**Background**

Small press shops and machine-tending cells need a six-axis industrial robot arm, on its own floor pedestal, to move parts between machines. Operators doing this work tire, and the presses wait. The maker is a machine builder with milling, turning, gear cutting, laser cutting, folding, welding and painting. Within reach are foundries, die casters, forges, plastic moulders and dealers in motors, gearing, bearings and connectors.

**Goals**

- Carry 6 kg, with its centre of mass up to 100 mm ahead of the tool face and 80 mm off its axis.
- Reach 1.4 m from the vertical axis to the wrist centre, and turn at least 150° each way on the floor axis.
- Main axes at 130°/s or more, wrist axes at 200°/s or more.
- Return to a taught point within ±0.1 mm.
- Hold its pose when power fails.
- Let a fitter change any motor without rewiring the arm.

**Constraints**

- 300 a year; a middle-priced product.
- Tool face to ISO 9409-1-40-4-M6.
- Shocks of three times the payload's weight, 180 N, at the tool face.
- The existing control cabinet has six AC servo drives on 220 V three-phase, and supplies 24 V and 5 V.
- Twelve 24 V signal lines and 6 bar air in 8 mm tube must be available near the elbow.
- Indoors, with dust and oil mist: IP54.
- Shoulder 800 to 1,050 mm above a concrete floor, to suit press tables. Floor fixing within 650 mm square.
- Arm and pedestal together under 300 kg.
- If the control fails, the three main axes must be stopped mechanically before castings or cables are damaged. Small parts may then need renewing.

# The design

## What the payload asks of each joint

The links follow from the reach. The shoulder stands 150 mm ahead of the vertical axis. The lower arm is 540 mm, and the wrist centre lies 705 mm ahead of the elbow axis and 185 mm above it. Stretched out, that is 150 + 540 + √(705² + 185²) = 1,419 mm.

The worst case is the arm stretched out level. I estimate 18 kg for the lower arm, 21 kg for the elbow, 9 kg for the forearm and 2.6 kg for the wrist.

- J3, forearm level: 6 kg at 0.905 m, 2.6 kg at 0.72 m, 9 kg at 0.51 m and 21 kg at 0.07 m make 131 N m. Tipping the 185 mm offset forward, with the payload's own 80 mm added to it, raises this to about 146 N m.
- J2: 146 + 38.6 kg × 9.81 × 0.54 m + 18 kg × 9.81 × 0.2 m = 386 N m.

| Joint | Holding torque, N m | Drive, rated / peak, N m | Limited when rated by |
|---|---|---|---|
| J1 | none from gravity | 465 / 1,225 | 1.8 kW servo |
| J2 | 386 | 412 / 1,029 | reducer |
| J3 | 146 | 167 / 412 | reducer |
| J4 | 14 | 32 / 97 | 200 W servo |
| J5 | 14 | 17 / 43 | 100 W servo |
| J6 | 5 | 10.5 / 31 | 100 W servo |

J2 has 26 N m to spare, which is 4.9 kg at the elbow. The castings beyond the shoulder are therefore aluminium: an iron elbow with the same walls would weigh 2.6 times as much and use up that margin.

## Choices that set the layout

| Question | Chosen | Alternative, and why it loses |
|---|---|---|
| J1 drive | Servo beside the axis, 28:86 gears into a hollow reducer | A servo on the axis blocks the way of fifteen lines |
| Shoulder | Arm on one side, carried by the reducer's own bearings | A fork's second cheek must clear a servo 178 mm long |
| J2 gravity load | Size 40 reducer alone | A balancer adds a wearing mechanism, and 386 N m is within the rating if the estimated masses hold |
| J6 motor | In the forearm | In the wrist its 0.7 kg would load J5, and its leads would have to bend through J5's 240° of travel |
| Pedestal top | Machined plate screwed to a welded cap | The finished weldment is too tall for our mill |

The lower arm stands to one side, but the elbow brings the forearm back to the middle plane. The J2 and J3 servos lie on their axes opposite the arm.

## Gears and belts

J1 has a total ratio of 86/28 × 32.54 = 100. The gears have 0.18 mm of backlash at an 86 mm radius. Divided by 32.54, that is 0.1 mm at the tool face with the arm stretched, before the reducer's own play. Taught points should be approached from one side.

J2 and J3 use cycloidal reducers of 121:1 and 105:1. J4 has a 30:45 belt and a hollow 50:1 strain-wave reducer, so the wrist's leads pass through its middle.

J5 and J6 each have a belt from a servo lying across the forearm. J6 continues through a cross shaft on the J5 axis and a pair of mitre gears. J5 motion therefore turns J6, and the controller has to correct for it.

## Materials and making at 300 a year

Die-casting tools would be spread over too few arms, and welded links would need many fitted plates round their cable rooms. Sand castings give closed, cored links. They ask for 1.5° of draft and 3 mm of stock on machined faces.

| Pieces | Material | Process |
|---|---|---|
| Base, turret | Ductile iron | Sand cast, milled |
| Lower arm, elbow, forearm, wrist housing | A356-T6 | Sand cast, milled |
| Pedestal | S235 plate and tube | Laser, saw, weld; top plate milled |
| Flat covers, motor plates, stop bar | S235 | Laser; drilled or tapped where needed |
| Rear cover | DC01 | Laser, folded |
| Forearm covers | 6061-T6 | Milled |
| J1 gears | 16MnCr5 | Hobbed, case hardened |
| Shafts, J4 hub, tool flange | C45 | Turned |
| Forearm adapter | 7075-T6 | Turned, milled |
| J2 and J3 stop sleeves | 42CrMo4 | Turned |
| Gaskets | NBR, foam | Cut from sheet |

Iron suits the base and turret because their weight does not load J2. The lower arm's waist is 134 mm wide and 66 mm thick. J2's peak torque over a section modulus of roughly 100,000 mm³ gives 10 MPa, so stiffness governs there.

Servos, reducers, bearings, belts, seals and connectors are bought. Each servo has a 24 V brake and a multi-turn encoder.

## Stopping a runaway axis

Padded stops lie beyond the controlled ranges: J1 at ±167°, J2 at −88° and 152°, J3 at −118° and 82°.

On J1, two screw heads under the turret meet a steel bar. The head touches it 163 mm from the axis, so peak torque puts 1,225 / 0.163 = 7.5 kN on it. With 36 mm to the start of the root fillet and a modulus of 1,524 mm³, that is 178 MPa. The fillet's notch takes its surface past S235's 235 MPa, but the bar as a whole keeps its shape. A full-speed blow bends the bar, which is then replaced.

The J2 and J3 stops are steel sleeves with feet sunk into the arm, so their screws do not take the blow in shear.

## Fifteen lines through turning joints

Twelve servo leads, the user's lead, an air hose and an earth wire rise through a 39 mm bore in J1. They twist over about 0.49 m between two lined clips; 165° over that length is 337° a metre, so torsion-rated leads are needed.

Eleven lines continue in a 28 mm fabric sleeve along the lower arm to the elbow. The user socket and air outlet are there. The J5 and J6 leads go on through an 18 mm bore in J4.

At the ends of J2's travel the sleeve bends to a radius of about 50 mm. That is about six diameters of its 8 mm leads, where moving leads usually need 7.5 or more. This stays open: the sleeve needs a wider loop at the shoulder, or leads rated for this bend.

## Building and servicing it

1. Weld the pedestal and screw on its machined top plate.
2. Bolt the J1 reducer under the turret and the base to the reducer. Lay the trunk through and set the unit on the pedestal.
3. Fit the J1 servo and the J2 drive, then the lower arm.
4. Build the elbow with its J3 and J4 drives, and bolt it on.
5. Build the wrist into the forearm, tension the belts through the motor plates' slots, and bolt on the forearm.
6. Thread the leads, close the covers, grease and set the zeros.

Every servo unplugs at its own connectors. The J5 and J6 leads also part behind the elbow, so the forearm comes off whole. The J2 or J3 servo takes its brake with it, and a makeshift prop can slip and drop the arm on the fitter. The arm therefore rests on its own padded stops before either servo is removed.

With the tool off, a service mode, which the controller has yet to be given, lets J2 creep back to −88° and J3 to 82°, past their limits, until the pads touch. Each brake is then opened so that its joint settles, and the drives are switched off. The forearm lies almost level over the turret, about 60 mm above the J2 servo's plugs. On the estimated masses, 18 × 0.2 + 21 × 0.47 + 9 × 0.05 − 2.6 × 0.16 = 13.5 kg m holds J2 on its stop with 132 N m, and about 70 N m holds J3. The drives' peak torques are more than five times as high.

A servo that no longer turns can't take its joint there. J1 is then turned to a clear side, and a hoist takes the weight by a sling, round the lower arm's waist for J2 or the forearm's neck for J3. It lowers the joint onto the stop that it falls toward, while the cabinet opens the brake. If the brake or rotor is stuck, the sling holds the joint while the servo is drawn out, with nobody under the arm, and lowers it then.

The sound joint is set before the sling goes on, because it decides which way the other falls. For J2, J3 is folded to −115°. On the estimated masses J2 then falls back from below 17° and forward from above, where the tool face ends 80 mm off the floor. Between 10° and 25° it nearly balances, so a second sling holds it from the other side. For J3, J2 is set between −30° and 20°, at an angle where the forearm leans clearly to one side; it then meets a stop before it hangs free or reaches the floor. An M12 thread on the shoulder takes an eye bolt for lifting.

## Against the brief

| Target | Verdict |
|---|---|
| 6 kg at the stated offset | Not shown yet: J2 needs 386 of 412 N m on estimated masses; the links are to be weighed, and lightened if J2 exceeds its rating, and the reducers' bearings checked for tilting load |
| 1.4 m reach | Met: 1,419 mm |
| J1 ±150° | Met: ±165° |
| Main axes 130°/s | Met: slowest is J2, 148°/s |
| Wrist axes 200°/s | Met: slowest is J5, 225°/s |
| ±0.1 mm | To be tested |
| Hold without power | To be tested; J2's brake must hold 386 / 121 = 3.2 N m, which the servo's supplier is to confirm |
| Motor change without rewiring | Met: plugs on all six |
| 180 N shock | Within the drives' peaks: J2 under 600 N m, J3 under 260 N m, J5 at 14 + 12 × 9.81 × 0.215 = 39 of 43 N m; castings and bearings to be tested |
| Tool face | Met: 50 mm pilot, 25 mm recess, M6 on 40 mm |
| Cabinet supply | Voltages match: 220 V servos, 24 V brakes, 5 V encoders. The cabinet is still to be checked for 18 A peak at J1 and J2, the encoders' protocol, and 3 A for the brakes |
| Signals and air at the elbow | Met: 12-pole socket and 8 mm fitting |
| IP54 | To be tested; covers, boots and joints are sealed, but the seams under the base, the top plate and the floor plate still need sealant |
| Shoulder height | Met: 920 mm |
| Floor fixing | Met: 550 mm square |
| Under 300 kg | About 230 kg estimated; to be weighed |
| Mechanical stops | J1 bar keeps its shape at peak torque; the energy of full-speed blows and their stress in the castings are to be worked out, then tested |
| Middle price | Not costed; needs prices for 300 a year before release |

design.py (build123d, millimetres) builds the pieces and their assembly, and ends with product, the parts list, where each made piece names the folder of its shop programs. Its other words: bodies: what moves as one, the first standing still; joins: how the copies of a body hold; joints: a tree, each at 0 in the pose drawn; couples: gears, screws, belts and cables; cables: drawn only; order: each copy with the way it comes from, and how far; show: about six seconds of the product at work; stands: false if it is held, hung or bolted down; mounted: what a wall, door or bench holds; yearly: how many are made in a year; spec: the ratings, loads, sizes and flows of such a product; drives: what moves each axis; tools: tool points with their payload; unit: two parts of one bought reducer or screw; tolerances: datums, sizes and fits that matter, by piece. Part 1 of 5:

FILE: design.py
"""Six-axis industrial robot arm, 6 kg and 1419 mm, on its pedestal. The arm points along -y."""
import math
from functools import cache
from typing import NamedTuple

from build123d import *


# ---------------------------------------------------------------- axes
PEDESTAL_H = 500
TURRET_Z = 145  # the turret's underside, above the feet
J2_AHEAD, J2_Z = 150, 275  # from the J1 axis and the turret's underside
ARM_L = 540  # J2 to J3
J4_Z = 185  # J3 up to the forearm's axis
FOREARM_L = 705  # J3 forward to the wrist centre
FLANGE_L = 100  # wrist centre to the tool flange

DRAFT, STOCK = 1.5, 3  # of the castings: degrees, and mm left for machining. Those of A356 come from the foundry in temper T6
LEAD = 0.5  # lead-in of seats and spigots
FIT, LARGE_FIT, PRESS = 0.03, 0.08, 0.02  # come off a spigot's diameter, that of one over 100, and the seat of a pressed dowel
SLIP, SLOT_TRAVEL = 0.02, 1  # the play of a dowel in the piece that slips over it, and its room along a slot
RING_FIT = 0.01  # k5: goes onto a shaft under a bearing's inner ring; half as much on 8 mm. Only the ring that turns is tight, the other slides in H7
BEARING_6811, BEARING_6810, BEARING_6806, BEARING_6704, BEARING_608, BEARING_688 = (55, 72, 9), (50, 65, 7), (30, 42, 7), (20, 27, 4), (8, 22, 7), (8, 16, 5)  # bore, outside, width
KEYWAYS = {3: (1.8, 1.4), 5: (3, 2.3), 6: (3.5, 2.8)}  # DIN 6885, by the key's width: depth in the shaft and in the hub
ZERO_D, ZERO_DEPTH, ZERO_SPAN = 4, 6, 45  # J4 to J6 are at zero when a two-pin gauge enters a pair of H7 holes under the joint
PITCH = {2.5: 0.45, 3: 0.5, 4: 0.7, 5: 0.8, 6: 1, 8: 1.25, 10: 1.5, 12: 1.75, 16: 2, 20: 2.5}
CLEAR = {3: 3.4, 4: 4.5, 5: 5.5, 6: 6.6, 8: 9, 10: 11, 12: 13, 16: 18, 20: 22}
EARTH_THREAD = 9  # depth of the M5 under each earth lug
DRILL_POINT = 140
UP, DOWN = (Align.CENTER, Align.CENTER, Align.MIN), (Align.CENTER, Align.CENTER, Align.MAX)


def polar(r, angle):
    return r * math.cos(math.radians(angle)), r * math.sin(math.radians(angle))


def ring(pcd, count, start=0):
    return [polar(pcd / 2, start + 360 * k / count) for k in range(count)]


def corners(a, b, centre=(0, 0)):
    return [(centre[0] + i * a, centre[1] + k * b) for i, k in ((1, 1), (-1, 1), (-1, -1), (1, -1))]


def top(z, x=0, y=0):
    """Faces of a piece, by the way that they look. Points on top and under are (x, y), on the sides (y, z), on front and rear (x, z)."""
    return Seat(Plane((x, y, z), (1, 0, 0), (0, 0, 1)), 1)


def under(z, x=0, y=0):
    return Seat(Plane((x, y, z), (1, 0, 0), (0, 0, -1)), -1)


def right(x, y=0, z=0):
    return Seat(Plane((x, y, z), (0, 1, 0), (1, 0, 0)), 1)


def left(x, y=0, z=0):
    return Seat(Plane((x, y, z), (0, 1, 0), (-1, 0, 0)), -1)


def front(y, x=0, z=0):
    return Seat(Plane((x, y, z), (1, 0, 0), (0, -1, 0)), 1)


def rear(y, x=0, z=0):
    return Seat(Plane((x, y, z), (1, 0, 0), (0, 1, 0)), -1)


class Seat(NamedTuple):
    """A machined face: its plane looks out of the metal."""
    plane: Plane
    hand: int

    def spots(self, points=((0, 0),), lift=0):
        return [self.plane.location * Pos(u, v * self.hand, lift) for u, v in points]

    def place(self, lift=0):
        return self.spots(lift=lift)[0]

    def sunk(self, depth):
        return Seat(self.plane.offset(-depth), self.hand)


class Holes(NamedTuple):
    """Drilled, tapped or reamed holes, or slots for dowels. depth: of the full size; head: diameter and depth of a counterbore; way: the angle that a slot runs at."""
    face: Seat
    at: list
    kind: str
    d: float
    depth: float
    head: tuple = None
    fine: float = None
    point: float = DRILL_POINT
    way: float = 0

    @property
    def pitch(self):
        return self.fine or PITCH[self.d]

    @property
    def drill(self):
        return self.d if self.kind == "drill" else round(self.d - self.pitch + 0.01 if self.kind == "tap" else self.d - 0.2, 1)

    @property
    def drilled(self):
        return self.depth + (0 if self.kind == "drill" else 2 * self.pitch if self.kind == "tap" else 0.5)

    @property
    def tip(self):
        return self.drilled + self.drill / 2 / math.tan(math.radians(self.point / 2))

    def profile(self):
        mouth = [(self.head[0] / 2, STOCK), (self.head[0] / 2, -self.head[1]), (self.d / 2, -self.head[1])] if self.head else [(self.d / 2, STOCK)]
        pilot = [(self.drill / 2, -self.depth), (self.drill / 2, -self.drilled)] if self.kind != "drill" else []
        return [(0, STOCK), *mouth, (self.d / 2, -self.depth), *pilot, (0, -self.tip)]

    def slots(self):
        return slots(self.d, SLOT_TRAVEL, self.at, self.way) if self.kind == "slot" else []


class Bore(NamedTuple):
    """A stepped bore: (diameter, depth from the face, lead-in) from the mouth inward. A step with a lead-in is a seat, H7."""
    face: Seat
    steps: list
    at: list = ((0, 0),)
    above: float = STOCK + 2

    def profile(self):
        d, _, lead = self.steps[0]
        points, z = [(0, self.above), (d / 2 + lead, self.above)], 0
        for d, depth, lead in self.steps:
            points += [(d / 2 + lead, z), (d / 2, z - lead), (d / 2, -depth)]
            z = -depth
        return list(dict.fromkeys([*points, (0, z)]))


class Groove(NamedTuple):
    """Face groove of an O-ring, by the ring's bore."""
    face: Seat
    bore: float
    at: list = ((0, 0),)

    def profile(self):
        r = self.bore / 2 - 0.3
        return [(r, 1), (r + GROOVE_W, 1), (r + GROOVE_W, -GROOVE_DEPTH), (r, -GROOVE_DEPTH)]


CORD, GROOVE_W, GROOVE_DEPTH = 2.5, 3.4, 2


def turned(profile):
    """A solid of revolution about z, from its (radius, z) outline."""
    with BuildPart() as part:
        with BuildSketch(Plane.XZ):
            Polygon(*profile, align=None)
        revolve(axis=Axis.Z)
    return part.part


def machine(features):
    """Cuts holes, bores and grooves from the part that is being built."""
    for feature in features.values():
        tool = turned(feature.profile())
        add([spot * tool for spot in feature.face.spots(feature.at)], mode=Mode.SUBTRACT)
        if isinstance(feature, Holes):
            skim({k: (feature.face.sunk(feature.depth), slot, feature.depth + STOCK) for k, slot in enumerate(feature.slots())})


def skim(faces, above=12):
    """Takes the stock off the machined faces of the part that is being built."""
    for face, shape, *reach in faces.values():
        shape = shape if face.hand > 0 else -shape.mirror(Plane.XZ)
        add(prism(shape, face.plane, 0, reach[0] if reach else above), mode=Mode.SUBTRACT)


def outline(points, radius=0):
    with BuildSketch() as sketch:
        Polygon(*points, align=None)
        if radius:
            fillet(sketch.vertices(), radius)
    face = sketch.sketch.face()
    return face if face.normal_at().Z > 0 else -face


def oblong(u0, u1, v0, v1, radius=0):
    return outline([(u0, v0), (u1, v0), (u1, v1), (u0, v1)], radius)


def disc(r, at=(0, 0)):
    return Face(Wire.make_circle(r)).moved(Pos(*at))


def across(shape, x0, x1, parting=0, edge=0):
    """A (y, z) outline drawn from x0 to x1 with draft both ways from the parting; edge rounds its two rims."""
    with BuildPart() as part:
        for x in (x0, x1):
            if x != parting:
                extrude(Plane.YZ.offset(parting) * shape, amount=x - parting, taper=DRAFT)
        if edge:
            ends = part.edges().group_by(Axis.X)
            fillet(ends[0] + ends[-1], edge)
    return part.part


def prism(shape, plane, start, end):
    return Solid.extrude(plane.offset(start) * shape, plane.z_dir * (end - start))


def along_y(profile, z=0):
    """A solid of revolution about a line along y, from its (radius, y) outline."""
    return Location((0, 0, z), (-90, 0, 0)) * Rot(0, 0, 90) * turned(profile)


# ---------------------------------------------------------------- bought drives: the usual frame sizes; a supplier's drawing may move single holes
class Servo(NamedTuple):
    square: float
    flange: float  # thickness
    pilot: float
    pilot_h: float
    pcd: float
    screw: float
    shaft: float
    shaft_l: float
    key: float  # width
    key_l: float
    stator_l: float
    brake_l: float
    encoder_l: float
    sockets: tuple  # power and encoder, behind the flange's face
    lead_way: tuple = None  # in which the keys of its small sockets turn the plugs

    @property
    def holes(self):
        return ring(self.pcd, 4, 45)

    @property
    def large(self):
        return self.square > 100


SERVO_130 = Servo(130, 12, 110, 5, 145, 8, 22, 57, 6, 40, 98, 36, 44, (58, 154))  # J1, J2
SERVO_110 = Servo(110, 12, 95, 5, 130, 8, 19, 55, 6, 40, 100, 44, 50, (120, 172))  # J3
SERVO_60 = Servo(60, 7, 50, 3, 70, 5, 14, 30, 5, 20, 62, 32, 24, (50, 106), (0, 0, -1))  # J4
SERVO_40 = Servo(40, 5, 30, 2.5, 46, 4, 8, 25, 3, 14, 54, 26, 20, (42, 84), (-1, 0, 0))  # J5, J6


class Cycloid(NamedTuple):
    """z = 0 is the face of the case's flange that seats; the output looks up."""
    flange: float
    flange_t: float
    holes: list
    screw: float
    spigot: float
    spigot_l: float
    body: float
    body_z: float
    output: float
    output_z: float
    bolts: list
    bolt: float
    dowel_at: tuple
    hollow: float
    crank: float = None  # radius of its two crankshafts


def two_groups(*arcs):
    return [polar(r, side + a) for side in (0, 180) for r, angles in arcs for a in angles]


RV_J1 = Cycloid(222, 22, ring(204, 8, 2.5), 8, 182, 12, 182, 58, 155, 66, ring(125, 9), 10, polar(62.5, 20), 50)
RV_J2 = Cycloid(190, 24, ring(175, 16, 11.25), 8, 160, 22, 160, 38, 134, 52, two_groups((52, (-39, -13, 13, 39)), (32, (-22, 22))), 10, polar(50, 62), 40, 42)
RV_J3 = Cycloid(145, 20, ring(132, 16, 11.25), 6, 118, 18, 120, 34, 104, 47, two_groups((39, (-31, 0, 31))), 8, polar(39, 60), 36, 33)
DOWEL = 6


def clocking_slot(face, at):
    """A pilot centres the piece, so its dowel only keeps it from turning: the slot runs toward the axis."""
    return Holes(face, [at], "slot", DOWEL + SLIP, 8.5, way=math.degrees(math.atan2(at[1], at[0])))


# size 25 hollow strain-wave unit of J4; z = 0 is its flange's seat
SW25_FLANGE, SW25_FLANGE_T, SW25_BODY, SW25_DEPTH, SW25_OUT, SW25_OUT_Z = 115, 9, 90, 27.5, 76, 21
SW25_BORE, SW25_SHAFT, SW25_IN, SW25_IN_Z = 29, 35, 42, -33.5
SW25_CASE_HOLES, SW25_OUT_HOLES, SW25_IN_HOLES = ring(102, 12, 15), ring(57, 12), ring(35.5, 6, 30)
# size 17 strain-wave units of J5 and J6; z = 0 is the flange's face on the output side
SW17_FLANGE, SW17_FLANGE_T, SW17_BODY, SW17_BODY_Z, SW17_OUT, SW17_OUT_Z, SW17_PILOT, SW17_PILOT_H = 79, 7, 62, 20, 44, 23, 48, 2
SW17_CASE_HOLES, J5_OUT_HOLES, J6_OUT_HOLES, J5_OUT_SCREW, J6_OUT_SCREW = ring(72, 12, 15), ring(27, 6, 30), ring(17.4, 6), 5, 4
SW17_BACK, SW17_WALL_Z, SW17_HUB_Z, SW17_SHOULDER = -SW17_FLANGE_T - SW17_PILOT_H, -3, 12, 10.5
J5_BEARINGS_Z = (SW17_BACK, SW17_HUB_Z)  # the J5 unit has an input bearing on each side of its wave generator
FLANGE_DOWEL, FLANGE_DOWEL_AT = 4, (16, 0)

# ---------------------------------------------------------------- base: origin on the J1 axis, under the feet
BASE_R, BASE_H, BASE_WALL = 150, 143, 12
BASE_BOX_W, BASE_BOX_Y, BASE_BOX_H = 100, 285, 125  # half width, rear face, height
BASE_PAD_X, BASE_PAD_W, BASE_PAD_H = 153, 56, 118
FOOT_AT, FOOT_R, FOOT_T, FOOT_RIB_H = 150, 26, 28, 52
FOOT_HOLES, FOOT_DOWELS = corners(FOOT_AT, FOOT_AT), [(126, 116), (-126, 116)]
DECK_UNDER, DECK_TOP = 66, 84
CARRIER_Z = TURRET_Z - RV_J1.output_z
SLEEVE_D, SLEEVE_BORE, SLEEVE_HOLES = 45, 39, ring(68, 4, 45)
STOP_R, STOP_SEAT, STOP_SCREW = 165, BASE_BOX_H + 2, 12  # J1 stops at 167 degrees each way
BAR_T, BAR_NOSE, BAR_W, BAR_ROOT, BAR_HOLES = 15.88, 153, 24, (-55, 55, 204, 238), [(-40, 221), (40, 221)]
BAR_PAD = (15, 20, 5)  # high, long and thick: one on each side of the bar's nose
BASE_WINDOW = (-76, 76, 24, 102)
BASE_PLATE_HOLES = [(x, z) for x in (-82, -13, 82) for z in (11, 115)]
PLUG_D, PLUG_PITCH, DRAIN_AT, DRAIN_Z, DRAIN_X = 10, 1, (47, -21), 72.5, BASE_PAD_X - 2  # grease leaves J1 through the deck to a plug on the far side
HATCH_X, HATCH_AT, HATCH_WINDOW, HATCH_HOLES = BASE_BOX_W - 2.5, (228, 70), (-38, 38, -22, 22), corners(44, 28)  # of the battery
HATCH = (-49, 49, -33, 33)
BASE_FLOOR_Z, BASE_CLIP_X, TRUNK_REACH = BASE_WALL - 2, -92, 23  # the trunk's clip hangs under the deck, its screw beside the trunk
BASE_EARTH_R, BASE_EARTH_ANGLES = 48, (60, 100)
J1_ZERO_AT = polar(141, -45)  # J1 is at zero when a pin drops through the disc into the rim
BASE_CUTS = {
    "screw face under the deck": Bore(under(DECK_UNDER), [(152, 0, 0), (SLEEVE_D, CARRIER_Z - DECK_UNDER + 1, LEAD)]),
    "carrier screws": Holes(under(DECK_UNDER), RV_J1.bolts, "drill", CLEAR[10], 19),
    "sleeve screws": Holes(under(DECK_UNDER), SLEEVE_HOLES, "tap", 4, 8),
    "sleeve O-ring": Groove(under(DECK_UNDER), 51),
    "clamp screw": Holes(under(DECK_UNDER), [(BASE_CLIP_X - TRUNK_REACH, 0)], "tap", 6, 10),
    "earth threads": Holes(under(DECK_UNDER), [polar(BASE_EARTH_R, a) for a in BASE_EARTH_ANGLES], "tap", 5, EARTH_THREAD),
    "foot holes": Holes(under(0), FOOT_HOLES, "drill", CLEAR[16], FOOT_T + 2),
    "foot dowels": Holes(under(0), FOOT_DOWELS, "ream", 12, 16),
    "carrier seat": Bore(top(DECK_TOP - 2), [(RV_J1.output + 14, 0, 0), (RV_J1.output, DECK_TOP - 2 - CARRIER_Z, LEAD)]),
    "carrier dowel": clocking_slot(top(CARRIER_Z), RV_J1.dowel_at),
    "zero hole": Holes(top(BASE_H), [J1_ZERO_AT], "ream", DOWEL, 8),
    "foot spot faces": Bore(top(FOOT_T - 2), [(34, 0, 0)], FOOT_HOLES),
    "stop threads": Holes(top(STOP_SEAT), BAR_HOLES, "tap", STOP_SCREW, 18),
    "drain mouth": Holes(top(CARRIER_Z), [DRAIN_AT], "drill", 8, 7.5),
    "fixture holes": Holes(top(DECK_TOP), ring(210, 4, 30), "tap", 8, 23),  # plugged after machining
    "drain spot face": Bore(right(DRAIN_X), [(18, 0, 0)], [(DRAIN_AT[1], DRAIN_Z)]),
    "drain": Holes(right(DRAIN_X), [(DRAIN_AT[1], DRAIN_Z)], "tap", PLUG_D, 10, fine=PLUG_PITCH),
    "drain way": Holes(right(DRAIN_X), [(DRAIN_AT[1], DRAIN_Z)], "drill", 8.8, DRAIN_X - DRAIN_AT[0]),
    "hatch screws": Holes(right(HATCH_X, *HATCH_AT), HATCH_HOLES, "tap", 4, 7),
    "plate screws": Holes(rear(BASE_BOX_Y), BASE_PLATE_HOLES, "tap", 5, 10),
}
BASE_FACES = {  # each face is milled over an outline in its own plane
    "seat of the stop bar": (top(STOP_SEAT), oblong(-70, 70, BAR_ROOT[2] - 8, BAR_ROOT[3] + 8)),
    "seat of the clip": (under(DECK_UNDER), oblong(BASE_CLIP_X - 34, BASE_CLIP_X + 28, -12, 12, 10), 3),
    "recess for the rating plate": (left(3 - BASE_PAD_X), oblong(-48, 48, 54, 110, 7), 7),
    "seat of the hatch": (right(HATCH_X, *HATCH_AT), oblong(-51, 51, -35, 35, 7), 7),
    "window of the hatch": (right(HATCH_X - BASE_WALL, *HATCH_AT), oblong(*HATCH_WINDOW, 7), BASE_WALL + 1),
}


@cache
def base_foot():
    """One foot along x, with a rib up each edge."""
    reach = FOOT_AT * math.sqrt(2)
    with BuildPart() as foot:
        with BuildSketch(Plane.XY.offset(-STOCK)):
            add(outline([(125, -52), (reach + 7, -FOOT_R + 1), (reach + 7, FOOT_R - 1), (125, 52)]))
            with Locations((reach, 0)):
                Circle(FOOT_R)
        extrude(amount=FOOT_RIB_H + STOCK, taper=DRAFT)
        add(prism(outline([(140, FOOT_RIB_H), (reach - 14, FOOT_T), (260, FOOT_T), (260, 70), (140, 70)]), Plane.XZ, -70, 70), mode=Mode.SUBTRACT)
        with BuildSketch(Plane.XY.offset(FOOT_T)):
            add(outline([(120, -40), (reach + 10, -10), (reach + 10, 10), (120, 40)]))
        extrude(amount=FOOT_RIB_H, taper=-4, mode=Mode.SUBTRACT)
    return foot.part


@cache
def base_skin():
    with BuildPart() as base:
        with BuildSketch(Plane.XY.offset(-STOCK)):
            add(oblong(-BASE_BOX_W - 2, BASE_BOX_W + 2, 60, BASE_BOX_Y + STOCK + 3, 10))
        extrude(amount=BASE_BOX_H + STOCK, taper=DRAFT)
        fillet(base.edges().group_by(Axis.Z)[-1], 4)
        with BuildSketch(Plane.XY.offset(-STOCK)):
            add(oblong(-BASE_PAD_X - 2, BASE_PAD_X + 2, -BASE_PAD_W - 2, BASE_PAD_W + 2, 6))
        extrude(amount=BASE_PAD_H + STOCK, taper=DRAFT)
        with BuildSketch(Plane.XY.offset(-STOCK)):
            Circle(BASE_R + 1)
        extrude(amount=BASE_H + 2 * STOCK, taper=DRAFT)
        with PolarLocations(0, 4, 45):
            add(base_foot())
        fillet(base.edges(Select.NEW), 6)
        with BuildSketch(Plane.XY.offset(BASE_BOX_H - 2)):  # boss of the stop bar
            add(oblong(BAR_ROOT[0] - 6, BAR_ROOT[1] + 6, BAR_ROOT[2] - 6, BAR_ROOT[3] + 6, 12))
        extrude(amount=STOP_SEAT - BASE_BOX_H + 2 + STOCK, taper=50)
        well = BASE_R - BASE_WALL - 4  # round the reducer
        add(turned([(0, DECK_TOP), (well - 8, DECK_TOP), (well - 3, DECK_TOP + 5), (well, BASE_H + STOCK + 1), (0, BASE_H + STOCK + 1)]), mode=Mode.SUBTRACT)
    return base.part


@cache
def base_room():
    """The cable way under the deck and the connector box."""
    r, w = BASE_R - BASE_WALL, BASE_BOX_W - BASE_WALL
    with BuildPart() as room:
        add(prism(oblong(-w, w, BASE_FLOOR_Z, BASE_BOX_H - BASE_WALL, 8), Plane.XZ, -BASE_BOX_Y + BASE_WALL + 3, -90))
        with Locations((0, 0, DECK_UNDER - 2)):
            Cylinder(BASE_R - 3, BASE_H, align=UP, mode=Mode.SUBTRACT)
        add(turned([(0, -STOCK - 1), (r, -STOCK - 1), (r - 2, DECK_UNDER - 8), (r - 8, DECK_UNDER - 2), (0, DECK_UNDER - 2)]))
        add(prism(oblong(*BASE_WINDOW, 10), Plane.XZ, -BASE_BOX_Y - 10, -BASE_BOX_Y + 20))
    return room.part


def make_base():
    with BuildPart() as base:
        add(base_skin())
        add(base_room(), mode=Mode.SUBTRACT)
        add(prism(oblong(-200, 200, -200, BASE_BOX_Y), Plane.XY, 0, BASE_H), mode=Mode.INTERSECT)
        skim(BASE_FACES)
        machine(BASE_CUTS)
    return base.part


# ---------------------------------------------------------------- turret: origin on the J1 axis, on its underside
DISC_R, DISC_T, GEAR_CASE_R, GEAR_CASE_H, GEAR_ROOM_H = 176, 27, 122, 62, 46
BOX_X, BOX_H, BOX_FAR_X, TAIL_X, TAIL_Y, IRON_WALL = -158, 145, 33, -90, 226, 8
SLOPE, LID_Z = 30, BOX_H + 2  # of the face that carries the boot; the lid's seat
BOX_SIDE = [(124, 20), (124, BOX_H + 1), (-48, BOX_H + 1), (-100, BOX_H + 1 - 52 * math.tan(math.radians(SLOPE))), (-100, 72), (-40, 20)]  # (y, z) at the parting
BOX_WINDOW = [(100, 48), (100, 122), (-40, 122), (-73, 103), (-73, 82), (-36, 48)]
BOX_COVER = [(118, 30), (118, 141), (-46, 141), (-94, 113), (-94, 73), (-45, 30)]
BOX_HOLES = [(110, 38), (110, 132), (-42, 132), (-84, 107), (-84, 78), (-41, 38)]
TAIL_WINDOW, TAIL_COVER = (150, 202, 48, 124), (127, 222, 30, 143)
TAIL_HOLES = [(y, z) for y in (146, 212) for z in (39, 134)]
LID_WINDOW, LID = (-66, 12, 36, 202), (-86, 31, 15, 222)
LID_HOLES = [(x, y) for x in (-77, 22) for y in (24, 117.5, 211)]
COLUMN_X, COLUMN_FOOT_X = -60, 54
COLUMN_SIDE = [(-158, 10), (-207, 200), (-150, J2_Z), (-56, 250), (-46, 150), (-46, 10)]
DRUM_R, DRUM_X, J2_SEAT_X, J2_MOTOR_X = 101, -75, -30, 15
STOP_LUG_X, J2_LUG = -70, [(84, -36), (142, -42), (142, -62), (100, -95), (84, -95)]  # its outline from the J2 axis
MODULE, GEAR_TEETH, PINION_TEETH = 2, 86, 28  # J1
J1_MOTOR_ANGLE, J1_MOTOR_Z = 25, 77
J1_MOTOR_AT = polar(MODULE * (GEAR_TEETH + PINION_TEETH) / 2, J1_MOTOR_ANGLE)
J1_SEAL = (SLEEVE_D, 62, 8)
SEAL_TOP, SEAL_BOSS_R, SEAL_BOSS_H = GEAR_ROOM_H + BEARING_6811[2] + 1 + J1_SEAL[2], 42, 68  # the seal lies over the centre gear's upper bearing
STOP_PINS = [polar(STOP_R, -90 + a) for a in (-4, 4)]
BOOT_HOLES, BOOT_BORE, CONDUIT_D = [(-27, 0), (27, 0)], 32, 28
TURRET_BOOT = Seat(Plane(Location((0, *BOX_SIDE[2]), (SLOPE, 0, 0)) * Pos(-122, -28, -6)), 1)  # milled flat for the boot's seal
PAD, PAD_Z, TURRET_CLIP_Y = (-61, -10, 46, 90), GEAR_CASE_H + 4, 56  # on the gear case, under the lid
EARTH_PITCH, EARTH_ROWS = 12.5, ((80, 4), (58, 2))  # y and count of the earth threads on that pad
TURRET_EARTHS = [(PAD[0] + 7 + k * EARTH_PITCH, y) for y, count in EARTH_ROWS for k in range(count)]
GROMMET_HOLE, J2_LEADS_AT, J1_LEADS_AT = 30, (-8, 102), (183, 58)
LIFT_AT, LIFT_Z, LIFT_SCREW = (-12, 36 - J2_AHEAD), J2_Z + 105, 12  # for a DIN 580 eye bolt, 340 kg: with J2 at 20 and J3 at 75 degrees the arm hangs upright from it
COVER_EARTH_AT = (71, 112)  # the bright screw on the box cover
FILLER_AT, FILLER_Z = (72, -42), GEAR_CASE_H - 4
J2_PAD_R, J2_FLOOR_X = 90, J2_SEAT_X + RV_J2.spigot_l + 0.5  # of the servo's pad; the floor of the reducer's seat
J2_INLET_AT, J2_INLET_MOUTH = (-25, 73), (-23, 66)  # grease goes in beside the servo, crosses the reducer and leaves by the arm
TURRET_CUTS = {
    "reducer seat": Bore(under(0), [(RV_J1.spigot, RV_J1.spigot_l + 2, 1)]),
    "bearing and seal seats": Bore(under(GEAR_ROOM_H), [(BEARING_6811[1] + 14, 0, 0), (BEARING_6811[1], BEARING_6811[2] + 0.5, LEAD), (J1_SEAL[1], SEAL_TOP - GEAR_ROOM_H, LEAD), (SLEEVE_D + 2, SEAL_BOSS_H - GEAR_ROOM_H + 2, 0)]),
    "reducer screws": Holes(under(0), RV_J1.holes, "tap", 8, 16),
    "stop pins": Holes(under(0), STOP_PINS, "tap", STOP_SCREW, 19),
    "zero hole": Holes(under(0), [J1_ZERO_AT], "ream", DOWEL, DISC_T + 2),
    "fixture holes": Holes(under(0), [polar(STOP_R, a) for a in (-14, 54, 72)], "drill", 6.6, DISC_T + 2),  # the disc is too wide for the vise
    "J1 servo seat": Bore(top(J1_MOTOR_Z, *J1_MOTOR_AT), [(SERVO_130.pilot, 6, LEAD), (66, J1_MOTOR_Z - 17, 0)]),
    "J1 servo O-ring": Groove(top(J1_MOTOR_Z, *J1_MOTOR_AT), 116),
    "J1 servo screws": Holes(top(J1_MOTOR_Z, *J1_MOTOR_AT), SERVO_130.holes, "tap", 8, 16),
    "filler spot face": Bore(top(FILLER_Z), [(18, 0, 0)], [FILLER_AT]),
    "filler": Holes(top(FILLER_Z), [FILLER_AT], "tap", PLUG_D, 17, fine=PLUG_PITCH),
    "lid screws": Holes(top(LID_Z), LID_HOLES, "tap", 5, 8.5),
    "clip post": Holes(top(PAD_Z), [(-TRUNK_REACH, TURRET_CLIP_Y)], "tap", 6, 14),
    "earth threads": Holes(top(PAD_Z), TURRET_EARTHS, "tap", 5, EARTH_THREAD),
    "seat of the eye bolt": Bore(top(LIFT_Z), [(46, 0, 0)], [LIFT_AT]),
    "lifting thread": Holes(top(LIFT_Z), [LIFT_AT], "tap", LIFT_SCREW, 23),
    "J2 reducer seat": Bore(left(DRUM_X, -J2_AHEAD, J2_Z), [(RV_J2.flange + 1, J2_SEAT_X - DRUM_X, 0), (RV_J2.spigot, J2_FLOOR_X - DRUM_X, LEAD)]),
    "J2 inlet's mouth": Bore(left(J2_FLOOR_X, -J2_AHEAD, J2_Z), [(18, 5, 0)], [J2_INLET_MOUTH], 1),
    "J2 reducer screws": Holes(left(J2_SEAT_X, -J2_AHEAD, J2_Z), RV_J2.holes, "tap", 8, 18),
    "cover screws": Holes(left(BOX_X), BOX_HOLES, "tap", 5, 10),
    "tail cover screws": Holes(left(TAIL_X), TAIL_HOLES, "tap", 5, 10),
    "J2 servo seat": Bore(right(J2_MOTOR_X, -J2_AHEAD, J2_Z), [(SERVO_130.pilot, 6, LEAD), (50, 24, 0)]),
    "J2 servo O-ring": Groove(right(J2_MOTOR_X, -J2_AHEAD, J2_Z), 116),
    "J2 servo screws": Holes(right(J2_MOTOR_X, -J2_AHEAD, J2_Z), SERVO_130.holes, "tap", 8, 15),
    "J2 grease inlet": Holes(right(J2_MOTOR_X, -J2_AHEAD, J2_Z), [J2_INLET_AT], "tap", PLUG_D, 17, fine=PLUG_PITCH),
    "J1 lead hole": Bore(right(BOX_FAR_X), [(GROMMET_HOLE, 10, 0)], [J1_LEADS_AT]),
    "conduit hole": Holes(TURRET_BOOT, [(0, 0)], "drill", BOOT_BORE, 17),
    "boot screws": Holes(TURRET_BOOT, BOOT_HOLES, "tap", 5, 9),
}


def column_flare(inset=0):
    """All that lies beyond the column's leaning side."""
    return prism(outline([(COLUMN_FOOT_X - inset, 10), (90, 10), (90, 400), (8 - inset, 400), (8 - inset, 235)]), Plane.XZ, 0, 300)


@cache
def turret_skin():
    with BuildPart() as column:
        add(across(outline(COLUMN_SIDE), COLUMN_X, COLUMN_FOOT_X + 5))
        add(column_flare(), mode=Mode.SUBTRACT)
        fillet(column.edges().filter_by(lambda e: e.length > 150 and abs(e.center().X) > 10), 4)
        add(across(disc(DRUM_R + 2, (-J2_AHEAD, J2_Z)), DRUM_X - STOCK, 3))
        fillet(column.edges(Select.NEW), 4)
    with BuildPart() as plate:
        with Locations((0, 0, -10)):
            Cylinder(DISC_R, DISC_T + 13, align=UP, rotation=(0, 0, 90))
        add(prism(outline([(-200, -2), (0, -6), (200, -2), (200, DISC_T - 2), (0, DISC_T + 2), (-200, DISC_T - 2)]), Plane.XZ, -200, 200), mode=Mode.INTERSECT)
        fillet(plate.edges().filter_by(lambda e: e.center().Z > 20 and e.geom_type != GeomType.LINE), 5)
    with BuildPart() as gear_case:
        Cylinder(GEAR_CASE_R, GEAR_CASE_H + 5, align=UP, rotation=(0, 0, 90))
        add(prism(outline([(-130, 5), (130, 5), (130, GEAR_CASE_H - 3), (0, GEAR_CASE_H), (-130, GEAR_CASE_H - 3)]), Plane.XZ, -200, 200), mode=Mode.INTERSECT)
        fillet(gear_case.edges().filter_by(lambda e: e.center().Z > 50 and e.geom_type != GeomType.LINE), 8)
    with BuildPart() as turret:
        add([plate.part, gear_case.part])
        add(column.part)
        fillet(turret.edges(Select.NEW), 6)
        y = J1_MOTOR_AT[1]
        with BuildPart(mode=Mode.PRIVATE) as pad:  # of the J1 servo
            add(across(oblong(y - 70, y + 70, 6, J1_MOTOR_Z + STOCK + 5), 0, 170))
            Cylinder(DISC_R + 22, 200, mode=Mode.INTERSECT)
        add(pad.part)
        with BuildPart(mode=Mode.PRIVATE) as blend:  # from the gear case down to the disc, between box and column
            add(turned([(0, DISC_T - 5), (DISC_R - 6, DISC_T - 5), (GEAR_CASE_R - 12, GEAR_CASE_H - 4), (0, GEAR_CASE_H - 4)]))
            add(prism(oblong(-200, COLUMN_X + 6, -200, -25), Plane.XY, 0, GEAR_CASE_H), mode=Mode.INTERSECT)
        add(blend.part)
        add(across(outline(BOX_SIDE, 6), BOX_X - STOCK, BOX_FAR_X))
        add(across(oblong(10, TAIL_Y + 2, 22, LID_Z + STOCK + 2, 4), TAIL_X - STOCK, BOX_FAR_X))
        add(across(disc(J2_PAD_R, (-J2_AHEAD, J2_Z)), 0, J2_MOTOR_X + STOCK))
        add(across(outline(J2_LUG, 4).moved(Pos(-J2_AHEAD, J2_Z)), STOP_LUG_X, 2))  # lug that the arm's stop meets
        add(across(oblong(LIFT_AT[1] - 16, LIFT_AT[1] + 16, J2_Z + 82, LIFT_Z + STOCK, 2), LIFT_AT[0] - 16, 3))
        cup = [(0, J2_SEAT_X + 21), (74, J2_SEAT_X + 21), (77, J2_SEAT_X - STOCK), (90.5, J2_SEAT_X - STOCK), (92.5, DRUM_X - 4), (0, DRUM_X - 4)]
        add(Location((0, -J2_AHEAD, J2_Z), (0, 90, 0)) * turned(cup), mode=Mode.SUBTRACT)
    return turret.part


@cache
def turret_rooms():
    """The cable boxes with the column's hollow, the gear room with the disc's relief, and the recess between the front ribs."""
    wall = IRON_WALL
    with BuildPart() as boxes:
        add(prism(outline([(112, 33), (112, 134), (-30, 134), (-87, 101), (-87, 77), (-37, 33)], 6), Plane.YZ, BOX_X + 16, BOX_FAR_X - wall))
        add(prism(oblong(60, TAIL_Y - wall, 34, 133, 6), Plane.YZ, TAIL_X + 15, BOX_FAR_X - wall - 1))
        with BuildPart(mode=Mode.PRIVATE) as hollow:
            add(prism(outline([(-140, 31), (-140, 160), (-58, 160), (-58, 31)], 8), Plane.YZ, COLUMN_X + 10, COLUMN_FOOT_X))
            add(column_flare(11), mode=Mode.SUBTRACT)
        add(hollow.part)
        add(turned([(0, 0), (GEAR_CASE_R - 12, 0), (GEAR_CASE_R - 12, GEAR_CASE_H - 8), (GEAR_CASE_R - 20, GEAR_CASE_H), (0, GEAR_CASE_H)]), mode=Mode.SUBTRACT)
        Cylinder(SEAL_BOSS_R, SEAL_BOSS_H, align=UP, mode=Mode.SUBTRACT)
        add(prism(oblong(*PAD, 6), Plane.XY, GEAR_ROOM_H, PAD_Z + 2), mode=Mode.SUBTRACT)
        add(prism(outline(BOX_WINDOW, 8), Plane.YZ, BOX_X - 10, BOX_X + 20))
        add(prism(oblong(*TAIL_WINDOW, 8), Plane.YZ, TAIL_X - 10, TAIL_X + 20))
        add(prism(oblong(*LID_WINDOW, 10), Plane.XY, BOX_H - 20, BOX_H + 14))
    r = RV_J1.spigot / 2
    with BuildPart() as gears:
        add(turned([(0, -12), (r - STOCK, -12), (r - STOCK, RV_J1.spigot_l + 1), (r + 1, RV_J1.spigot_l + 1), (r + 1, GEAR_ROOM_H - 7), (r - 4, GEAR_ROOM_H - 2), (0, GEAR_ROOM_H - 2)]))
        add(turned([(117, -12), (153, -12), (153, 8), (148, 13), (122, 13), (117, 8)]))
        with Locations((*J1_MOTOR_AT, 24)):
            Cylinder(50, 40, align=UP)  # round the pinion
    with BuildPart() as recess:
        add(prism(outline([(-149, DISC_T + 9), (-149, 156), (-155, 162), (-230, 162), (-230, DISC_T + 9)]), Plane.YZ, COLUMN_X + 12, COLUMN_FOOT_X))
        add(column_flare(13), mode=Mode.SUBTRACT)
    return boxes.part, gears.part, recess.part


TURRET_FACES = {
    "underside": (under(0), oblong(-200, 200, -200, 200)),
    "lid seat": (top(LID_Z), oblong(TAIL_X - 8, BOX_FAR_X + 4, 5, 240)),
    "J1 servo pad": (top(J1_MOTOR_Z), oblong(BOX_FAR_X + 3, 200, -40, 124)),
    "pad for clip and earth": (top(PAD_Z), oblong(PAD[0] - 4, PAD[1] + 4, PAD[2] - 4, PAD[3] + 4, 10), 4),
    "drum": (left(DRUM_X, -J2_AHEAD, J2_Z), disc(DRUM_R + 4)),
    "box side": (left(BOX_X), oblong(-120, 140, 29, 170)),
    "tail side": (left(TAIL_X), oblong(126, 245, 29, 170, 9.525)),
    "J2 servo pad": (right(J2_MOTOR_X, -J2_AHEAD, J2_Z), disc(J2_PAD_R + 2)),
    "seat of the boot": (TURRET_BOOT, oblong(-38, 38, -40, 40), 6),
}


def make_turret():
    with BuildPart() as turret:
        add(turret_skin())
        add(list(turret_rooms()), mode=Mode.SUBTRACT)
        skim(TURRET_FACES)
        machine(TURRET_CUTS)
    return turret.part


# ---------------------------------------------------------------- lower arm: origin on the J2 axis, in the robot's middle plane
HUB2_R, HUB3_R, WAIST, WAIST_Z = 98, 82, 67, 310
ARM_IN, ARM_OUT, HUB2_X, HUB3_X, ARM_PARTING = -76, -146, -128, -114, -92
FLOOR2_X, FLOOR3_X, MOUTH2_Z, MOUTH3_Z, RIM = -104, -99, 100, 447, 12
J2_FACE_X, J3_SEAT_X = J2_SEAT_X - RV_J2.output_z, -34
J3_FACE_X = J3_SEAT_X - RV_J3.output_z


class Stop(NamedTuple):
    """A sleeve in a polyurethane pad, on the arm's inner face. Its sunk foot takes the blow's shear off the screw, and keeps the sleeve from tilting."""
    face: Seat
    foot: float
    sink: float
    shank: float
    length: float
    screw: float
    screw_l: float
    pad: float
    boss: float

    @property
    def wall(self):
        """From the face to the top of the boss in the tunnel, which covers the screw's tip."""
        return self.screw_l - self.length + 1

    @property
    def seat(self):
        return Bore(self.face, [(self.foot, self.sink, LEAD)])

    @property
    def thread(self):
        return Holes(Seat(self.face.plane.offset(-self.sink), 1), [(0, 0)], "tap", self.screw, self.wall - self.sink + 2.5 * PITCH[self.screw])


J2_STOP = Stop(right(ARM_IN, *polar(137, 83)), 70, 8, 40, 32, 20, 70, 62, 32)  # meets the turret at -88 and 152 degrees
J3_STOP = Stop(right(ARM_IN, polar(109, 253)[0], ARM_L + polar(109, 253)[1]), 40, 6, 24, 30, 12, 60, 44, 22)  # meets the elbow's lug at -118 degrees and its web at 82
STOP_PLAY = 0.15  # of a sleeve's foot in its seat
BOSS_TAPER, BOSS_FILLET = 10, 3  # of the bosses that carry the stops' threads
ARM_EARTH_AT = (-44, 70)  # in the lower pocket
CLAMPS_Z, CLAMP_REACH = (MOUTH2_Z - 18, MOUTH3_Z + 18), 23
J2_WASHER, J3_WASHER = (10.5, 18, 1.6), (8.4, 16, 1.6)  # hardened: bore, outside, thickness
ARM_CUTS = {
    "J2 seat": Bore(right(ARM_IN), [(RV_J2.output, ARM_IN - J2_FACE_X, LEAD)]),
    "J3 seat": Bore(right(ARM_IN, 0, ARM_L), [(RV_J3.output, ARM_IN - J3_FACE_X, LEAD)]),
    "J2 dowel": clocking_slot(right(J2_FACE_X), RV_J2.dowel_at),
    "J3 dowel": clocking_slot(right(J3_FACE_X, 0, ARM_L), RV_J3.dowel_at),
    "J2 stop seat": J2_STOP.seat,
    "J3 stop seat": J3_STOP.seat,
    "J2 stop thread": J2_STOP.thread,
    "J3 stop thread": J3_STOP.thread,
    "J2 screws": Holes(left(FLOOR2_X), RV_J2.bolts, "drill", CLEAR[10], 23, (J2_WASHER[1] + 1, 10)),
    "J3 screws": Holes(left(FLOOR3_X, 0, ARM_L), RV_J3.bolts, "drill", CLEAR[8], 19, (J3_WASHER[1] + 1, 8)),
    "J2 grease outlet": Holes(left(FLOOR2_X), [(0, -RV_J2.crank)], "tap", PLUG_D, 24.2, (17.5, 3), PLUG_PITCH),
    "J3 grease outlet": Holes(left(FLOOR3_X, 0, ARM_L), [(0, RV_J3.crank)], "tap", PLUG_D, 20.2, (17.5, 3), PLUG_PITCH),
    "clamp screw pilots": Holes(right(ARM_IN + STOCK), [(-CLAMP_REACH, z) for z in CLAMPS_Z], "drill", 5, 34),
    "lower clamp screw": Holes(left(FLOOR2_X), [(-CLAMP_REACH, CLAMPS_Z[0])], "tap", 6, 12),
    "upper clamp screw": Holes(left(FLOOR3_X), [(-CLAMP_REACH, CLAMPS_Z[1])], "tap", 6, 12),
    "earth thread": Holes(left(FLOOR2_X), [ARM_EARTH_AT], "tap", 5, EARTH_THREAD),
}


def flank(inset):
    """Centre (y, z) and radius of the hollow arc that touches both hubs and leaves the waist."""
    low, high = 1000.0, 4000.0
    for _ in range(50):
        r = (low + high) / 2
        spans = [math.sqrt((r + hub) ** 2 - (r + WAIST) ** 2) for hub in (HUB2_R, HUB3_R)]
        low, high = (r, high) if sum(spans) < ARM_L else (low, r)
    return (r + WAIST, spans[0]), r + inset


def arm_plan(inset=0):
    centre, r = flank(inset)
    touch = [Vector(*centre) + (Vector(0, z) - Vector(*centre)).normalized() * r for z in (0, ARM_L)]
    other = [Vector(-p.X, p.Y) for p in touch]
    return Face(Wire([Edge.make_three_point_arc(touch[0], (WAIST - inset, centre[1]), touch[1]), Edge.make_three_point_arc(touch[1], (0, ARM_L + HUB3_R - inset), other[1]),
                      Edge.make_three_point_arc(other[1], (inset - WAIST, centre[1]), other[0]), Edge.make_three_point_arc(other[0], (0, inset - HUB2_R), touch[0])]))


@cache
def arm_skin():
    with BuildPart() as arm:
        add(across(arm_plan(), ARM_OUT - 5, ARM_IN + STOCK, ARM_PARTING))
        with BuildSketch(Plane.XZ) as side:  # the box stands proud of the two hubs
            Polygon((HUB2_X, -120), (HUB2_X, 58), (ARM_OUT, MOUTH2_Z + 4), (ARM_OUT + 6, MOUTH3_Z - 4), (HUB3_X, 502), (HUB3_X, 650), (-60, 650), (-60, -120), align=None)
            fillet(side.vertices().filter_by_position(Axis.Y, 0, 510), 70)
        extrude(amount=120, both=True, mode=Mode.INTERSECT)
        fillet(arm.edges().filter_by(lambda e: e.center().X < HUB3_X + 1 and e.length > 1 and abs(e.tangent_at().Y) < 0.999 and abs(e.tangent_at().X) < 0.9 or e.geom_type == GeomType.CIRCLE and e.center().X < HUB3_X + 1), 6)
        centre, r = flank(0)
        bevel = turned([(r - 5, ARM_OUT + 17), (r + 30, ARM_OUT - 1), (r - 5, ARM_OUT - 1)])
        for way in (1, -1):  # a long facet down each edge of the box
            add(Location((0, way * centre[0], centre[1]), (0, 90, 0)) * bevel, mode=Mode.SUBTRACT)
        add(across(outline([(26, ARM_L + 72), (52, ARM_L + 86), (66, ARM_L + 74), (64, ARM_L + 42)], 4), HUB3_X + 7, ARM_IN + STOCK, ARM_PARTING))  # lug
    return arm.part


@cache
def arm_pockets():
    with BuildPart() as pockets:
        for floor, z0, z1 in ((FLOOR2_X, -200, MOUTH2_Z), (FLOOR3_X, MOUTH3_Z, 800)):
            with BuildSketch(mode=Mode.PRIVATE) as pocket:
                add(arm_plan(RIM + 1))
                add(oblong(-200, 200, z0, z1), mode=Mode.INTERSECT)
                fillet(pocket.vertices().filter_by(lambda v: min(abs(v.Y - z0), abs(v.Y - z1)) < 1), 12)
            add(prism(pocket.sketch.face(), Plane.YZ, ARM_OUT - 4, floor - 1.5))
    return pockets.part


@cache
def arm_room():
    """The two pockets and the tunnel between them, whose wall has a boss under each stop."""
    with BuildPart() as room:
        with BuildPart(mode=Mode.PRIVATE) as tunnel:
            for z, half, inner, outer in ((MOUTH2_Z - 6, 60, FLOOR2_X - 2, ARM_OUT + 7), (165, 56, FLOOR2_X, ARM_OUT + 9), (215, 54, ARM_IN - 12, ARM_OUT + 10), (WAIST_Z, 50, ARM_IN - 10, ARM_OUT + 11), (395, 51, ARM_IN - 12, ARM_OUT + 12), (MOUTH3_Z + 6, 52, FLOOR3_X - 2, ARM_OUT + 12)):
                with BuildSketch(Plane.XY.offset(z)):
                    add(outline([(inner, -half - 5), (inner, half + 5), (outer + 14, half + 5), (outer, half - 22), (outer, 22 - half), (outer + 14, -half - 5)], 6))
            loft(ruled=True)
            for stop in (J2_STOP, J3_STOP):
                with BuildSketch(stop.face.sunk(stop.wall).plane):
                    Circle(stop.boss / 2)
                extrude(amount=stop.wall, taper=-BOSS_TAPER, mode=Mode.SUBTRACT)
                fillet(tunnel.edges(Select.LAST).filter_by(GeomType.LINE, reverse=True), BOSS_FILLET)
        add([tunnel.part, arm_pockets()])
    return room.part


ARM_FACES = {
    "inner face": (right(ARM_IN), oblong(-110, 110, -110, ARM_L + 100)),
    "J2 pocket floor": (left(FLOOR2_X), disc(66), 3),
    "J3 pocket floor": (left(FLOOR3_X, 0, ARM_L), disc(52), 3),
    "lower clamp seat": (left(FLOOR2_X), oblong(ARM_EARTH_AT[0] - 10, 20, ARM_EARTH_AT[1] - 10, CLAMPS_Z[0] + 11, 7), 3),
    "upper clamp seat": (left(FLOOR3_X), oblong(-34, 20, CLAMPS_Z[1] - 11, CLAMPS_Z[1] + 11, 7), 3),
}

def make_lower_arm():
    with BuildPart() as arm:
        add(arm_skin())
        add(arm_room(), mode=Mode.SUBTRACT)
        skim(ARM_FACES)
        machine(ARM_CUTS)
    return arm.part


# ---------------------------------------------------------------- elbow: origin on the J3 axis, in the robot's middle plane
BARREL_R, NOSE_R, ELBOW_REAR, ELBOW_FRONT, NOSE_Y, ALU_WALL = 78, 64, 45, -148, -230, 8
WEB_X, WEB_FAR_X, SIDE_X, KEEL_W, KEEL_Z, J3_MOTOR_X = -68, 4, -100, 45, 78, 10
SIDE_BOX = [(-149, 96), (-149, 246), (-64, 246), (-36, 218), (-36, 96)]
SIDE_PLATE = [(-145, 100), (-145, 242), (-65, 242), (-40, 217), (-40, 100)]
SIDE_WINDOW = [(-130, 112), (-130, 229), (-72, 229), (-54, 211), (-54, 112)]
SIDE_HOLES = [(-138, 107), (-138, 235), (-68, 235), (-47, 210), (-47, 107)]
J4_SEAT_Y = -190
J4_TEETH, J4_BELT_TEETH, BELT_PITCH = (45, 30), 81, 3


def belt_span(teeth, n1, n2):
    """Distance between the axes of two pulleys."""
    b, gap = (teeth - (n1 + n2) / 2) * BELT_PITCH, (n1 - n2) * BELT_PITCH / math.pi
    return (b + math.sqrt(b * b - 2 * gap * gap)) / 4


J4_MOTOR_Z = J4_Z - belt_span(J4_BELT_TEETH, *J4_TEETH)
REAR_PLATE_HOLES, REAR_PLATE_DOWELS, ELBOW_EARTHS = [(-42, 52), (42, 52), (-56, -28), (56, -28)], [(-57, 30), (57, 30)], [(k * EARTH_PITCH, 62) for k in (-1.5, -0.5, 0.5, 1.5)]  # from the J4 axis
LOAD_PADS, LOAD_PAD_W, LOAD_PAD_Z = (30, -138), 47, J4_Z + 80
J3_LEADS_AT, J3_LEADS_HOLE = (-112, 105), 22
J3_LUG = [(40, 50), (60, 34), (112, 44), (112, 58), (99, KEEL_Z - 4), (40, KEEL_Z - 4)]
J3_FLOOR_X, J3_INLET, J3_INLET_MOUTH = J3_SEAT_X + RV_J3.spigot_l + 2, rear(HUB3_R - 1, -8), 48  # grease goes in at the drum's rear, crosses the reducer and leaves by the arm
J4_ZERO_Y = NOSE_Y - 6.5  # of the hole under the neck's flange
ELBOW_CUTS = {
    "J3 reducer seat": Bore(left(DRUM_X), [(RV_J3.flange + 2, J3_SEAT_X - DRUM_X, 0), (RV_J3.spigot, J3_FLOOR_X - DRUM_X, LEAD)]),
    "J3 inlet's mouth": Holes(left(J3_FLOOR_X), [(J3_INLET_MOUTH, 0)], "drill", 8, 8),
    "J3 inlet's spot face": Bore(J3_INLET, [(18, 0, 0)]),
    "J3 grease inlet": Holes(J3_INLET, [(0, 0)], "tap", PLUG_D, 10, fine=PLUG_PITCH),
    "J3 grease way": Holes(J3_INLET, [(0, 0)], "drill", 6, HUB3_R - J3_INLET_MOUTH),
    "J3 reducer screws": Holes(left(J3_SEAT_X), RV_J3.holes, "tap", 6, 13),
    "side plate screws": Holes(left(SIDE_X), SIDE_HOLES, "tap", 4, 10),
    "J3 servo seat": Bore(right(J3_MOTOR_X), [(SERVO_110.pilot, 6, LEAD), (46, 28, 0)]),
    "J3 servo O-ring": Groove(right(J3_MOTOR_X), 100),
    "J3 servo screws": Holes(right(J3_MOTOR_X), SERVO_110.holes, "tap", 8, 16),
    "J3 lead hole": Bore(right(KEEL_W), [(J3_LEADS_HOLE, 10, 0)], [J3_LEADS_AT]),
    "J4 reducer seat": Bore(front(NOSE_Y, 0, J4_Z), [(SW25_FLANGE + 1, J4_SEAT_Y - NOSE_Y, 0), (SW25_BODY, J4_SEAT_Y - NOSE_Y + 32, LEAD)]),
    "J4 reducer screws": Holes(front(J4_SEAT_Y, 0, J4_Z), SW25_CASE_HOLES, "tap", 4, 9),
    "rear plate screws": Holes(rear(ELBOW_REAR, 0, J4_Z), REAR_PLATE_HOLES, "tap", 6, 14),
    "rear plate dowels": Holes(rear(ELBOW_REAR, 0, J4_Z), REAR_PLATE_DOWELS, "ream", DOWEL - PRESS, 9),
    "earth threads": Holes(rear(ELBOW_REAR, 0, J4_Z), ELBOW_EARTHS, "tap", 5, EARTH_THREAD),
    "J4 zero hole": Holes(under(J4_Z - NOSE_R - 6), [(0, J4_ZERO_Y + ZERO_SPAN)], "ream", ZERO_D, ZERO_DEPTH),
    "extra load threads": Holes(top(LOAD_PAD_Z), [(x, y) for x in (-37, 37) for y in LOAD_PADS], "tap", 6, 10),
}


@cache
def elbow_skin():
    back = ELBOW_REAR + STOCK
    with BuildPart() as elbow:
        add(across(disc(HUB3_R + 1.5), DRUM_X - STOCK, WEB_FAR_X))
        add(across(outline([polar(HUB3_R - 1, 169), (ELBOW_FRONT - 3, 98), (ELBOW_FRONT - 3, 140), (40, 140), (40, 92), polar(HUB3_R - 1, 20)]), WEB_X, WEB_FAR_X))
        add(across(oblong(-58, 58, -58, 58, 10), 0, J3_MOTOR_X + STOCK))
        fillet(elbow.edges(Select.NEW), 4)
        add(along_y([(0, back + 2), (BARREL_R, back), (BARREL_R, ELBOW_FRONT - 6), (BARREL_R - 3, ELBOW_FRONT - 9), (NOSE_R, NOSE_Y - STOCK), (0, NOSE_Y - STOCK - 2)], J4_Z))
        add(across(outline(SIDE_BOX, 6), SIDE_X - STOCK, 0))
        add(across(outline(J3_LUG), STOP_LUG_X, 2))  # lug that the arm's stop meets
        add(across(oblong(ELBOW_FRONT - 2, back + 1, KEEL_Z, 180, 8), -KEEL_W, KEEL_W, edge=5))
        for y in LOAD_PADS:
            add(across(oblong(y - 11, y + 11, J4_Z + 40, LOAD_PAD_Z + STOCK + 1, 2), -LOAD_PAD_W, LOAD_PAD_W))
        cup = [(0, J3_SEAT_X + 17), (53.5, J3_SEAT_X + 17), (56, J3_SEAT_X - STOCK), (68.5, J3_SEAT_X - STOCK), (71, DRUM_X - 4), (0, DRUM_X - 4)]
        add(Rot(0, 90, 0) * turned(cup), mode=Mode.SUBTRACT)
    return elbow.part


@cache
def elbow_room():
    """Room for the J4 drive and the cables."""
    r, w = BARREL_R - ALU_WALL - 1, KEEL_W - ALU_WALL
    with BuildPart() as room:
        add(along_y([(0, ELBOW_REAR + 12), (55, ELBOW_REAR + 12), (55, 25), (r, 12), (r, -132), (SW25_BODY / 2 - STOCK, -160), (SW25_BODY / 2 - STOCK, J4_SEAT_Y - STOCK), (55, J4_SEAT_Y - STOCK), (55, NOSE_Y - 12), (0, NOSE_Y - 12)], J4_Z))
        add(prism(oblong(-w, w, KEEL_Z + ALU_WALL, 170, 5), Plane.XZ, -ELBOW_REAR - 12, 138))
        add(prism(outline([(-139, 107), (-139, 235), (-68, 235), (-47, 214), (-47, 107)], 6), Plane.YZ, SIDE_X + 15, 0))
        add(prism(outline(SIDE_WINDOW, 8), Plane.YZ, SIDE_X - 10, SIDE_X + 20))
        add(prism(outline([(-136, 112), (-136, 97), (-106, 60), (-70, 60), (-30, 84), (-30, 112)], 5), Plane.YZ, WEB_X + 10, -6))
    return room.part


ELBOW_FACES = {
    "drum": (left(DRUM_X), disc(HUB3_R + 3), 5),
    "side box": (left(SIDE_X), oblong(-160, -25, 90, 262)),
    "J3 servo pad": (right(J3_MOTOR_X), oblong(-61, 61, -61, 61)),
    "nose": (front(NOSE_Y, 0, J4_Z), disc(NOSE_R + 4)),
    "rear face": (rear(ELBOW_REAR), oblong(-85, 85, KEEL_Z - 2, J4_Z + 85)),
    "load pads": (top(LOAD_PAD_Z), oblong(-55, 55, -155, 48)),
}


def make_elbow():
    with BuildPart() as elbow:
        add(elbow_skin())
        add(elbow_room(), mode=Mode.SUBTRACT)
        skim(ELBOW_FACES)
        machine(ELBOW_CUTS)
    return elbow.part


# ---------------------------------------------------------------- forearm: origin at the wrist centre
FORE_R, FORE_W, FORE_STRAIGHT, FORK_GAP, FORK_Y = 50, 62, 270, 41.5, 70  # widths are halves
NECK_END, NECK_FLANGE_R, NECK_FLANGE_T, NECK_R, NECK_RIB = FOREARM_L + NOSE_Y - 1, 60, 11, 43.5, 11
NECK_HOLES, NECK_PILOT, NECK_DOWEL = [polar(50, 90 * k + a) for k in range(4) for a in (30, 60)], 72, (0, 49)
SPOT_CUTTER, SPOT_R = 40, 64.5  # the disc that faces the seats of the neck's screws, and where its arbor stands
BAY_R, BAY_X = 40.5, 50  # belt bays
WRIST_TEETH, J5_BELT_TEETH, J6_BELT_TEETH = 24, 100, 145
J5_MOTOR_Y, J6_MOTOR_Y = (belt_span(n, WRIST_TEETH, WRIST_TEETH) for n in (J5_BELT_TEETH, J6_BELT_TEETH))
MOTOR_WINDOW, HAND_WINDOW = (J5_MOTOR_Y - 25, J6_MOTOR_Y + 36, -23, 23), (236, 286, -24, 24)
MOTOR_PLATE_SLOTS = corners(18, 31)
COVER_R, COVER_T, COVER_WALL, COVER_SCREW_R = 49.5, 16, 2.5, 45
COVER_HOLES = [*[(y, s * COVER_SCREW_R) for y in (46, 141, 241) for s in (1, -1)], *[polar(COVER_SCREW_R, a) for a in (132, 180, 228)], (FORE_STRAIGHT + COVER_SCREW_R, 0)]
BEARING_50_X, J5_ZERO_X = 44.5, 48
RIB, RIB_X, WRIST_CLIP_AT, FOREARM_EARTH_AT = (246, 282, -46, 2), 8.8, (274, -13.5), (254, -15)  # behind the hand window, for the clip of the wrist's leads
FOREARM_CUTS = {
    "J5 reducer seat": Bore(left(-BAY_X), [(SW17_BODY, BAY_X - FORK_GAP + 2, LEAD)]),
    "J5 reducer screws": Holes(left(-BAY_X), SW17_CASE_HOLES, "tap", 3, 10),
    "J5 motor plate screws": Holes(left(-BAY_X, J5_MOTOR_Y), MOTOR_PLATE_SLOTS, "tap", 4, 10),
    "near cover screws": Holes(left(-FORE_W), COVER_HOLES, "tap", 3, 8),
    "clip and earth threads": Holes(left(RIB_X), [WRIST_CLIP_AT, FOREARM_EARTH_AT], "tap", 5, 13),
    "bearing seat": Bore(right(BAY_X), [(BEARING_6810[1], BAY_X - BEARING_50_X + 0.3, LEAD), (SW17_BODY + 0.5, BAY_X - FORK_GAP + 2, 0)]),  # deep enough that only the reducer places the wrist
    "J6 motor plate screws": Holes(right(BAY_X, J6_MOTOR_Y), MOTOR_PLATE_SLOTS, "tap", 4, 10),
    "far cover screws": Holes(right(FORE_W), COVER_HOLES, "tap", 3, 8),
    "neck pilot": Bore(rear(NECK_END), [(NECK_PILOT, 5, LEAD)]),
    "neck screws": Holes(rear(NECK_END), NECK_HOLES, "drill", CLEAR[6], NECK_FLANGE_T + 2),
    "neck dowel": clocking_slot(rear(NECK_END), NECK_DOWEL),
    "J4 zero hole": Holes(under(-NECK_FLANGE_R), [(0, FOREARM_L + J4_ZERO_Y)], "ream", ZERO_D, ZERO_DEPTH),
    "J5 zero hole": Holes(under(-FORE_R), [(J5_ZERO_X, 0)], "ream", ZERO_D, ZERO_DEPTH),
}


def stadium(r, length=FORE_STRAIGHT):
    with BuildSketch() as sketch:
        with Locations((length / 2, 0)):
            SlotCenterToCenter(length, 2 * r)
    return sketch.sketch.face()


@cache
def forearm_skin():
    flange = NECK_END - NECK_FLANGE_T - 1.5
    with BuildPart() as forearm:
        add(along_y([(0, FORE_STRAIGHT), (49, FORE_STRAIGHT), (NECK_R, flange + 2), (0, flange + 2)]))
        add(across(oblong(FORE_STRAIGHT - 10, flange + 7, -NECK_RIB - 1.5, NECK_RIB + 1.5), -58, 58, edge=3))
        fillet(forearm.edges(Select.NEW), 3)
        add(along_y([(0, flange - 1.5), (NECK_FLANGE_R, flange), (NECK_FLANGE_R, NECK_END + STOCK - 1), (0, NECK_END + STOCK + 1)]))
        add(across(stadium(FORE_R + 1.6), -FORE_W - STOCK, FORE_W + STOCK))
        add(across(outline([(276, -49.8), (flange + 5, -59), (flange + 5, 59), (276, 49.8)]), -NECK_RIB, NECK_RIB, edge=3))
        for way in (1, -1):
            extrude(Plane.YZ.offset(way * (BAY_X + 2)) * stadium(BAY_R - 2.5), amount=way * 15, taper=-3, mode=Mode.SUBTRACT)
    return forearm.part
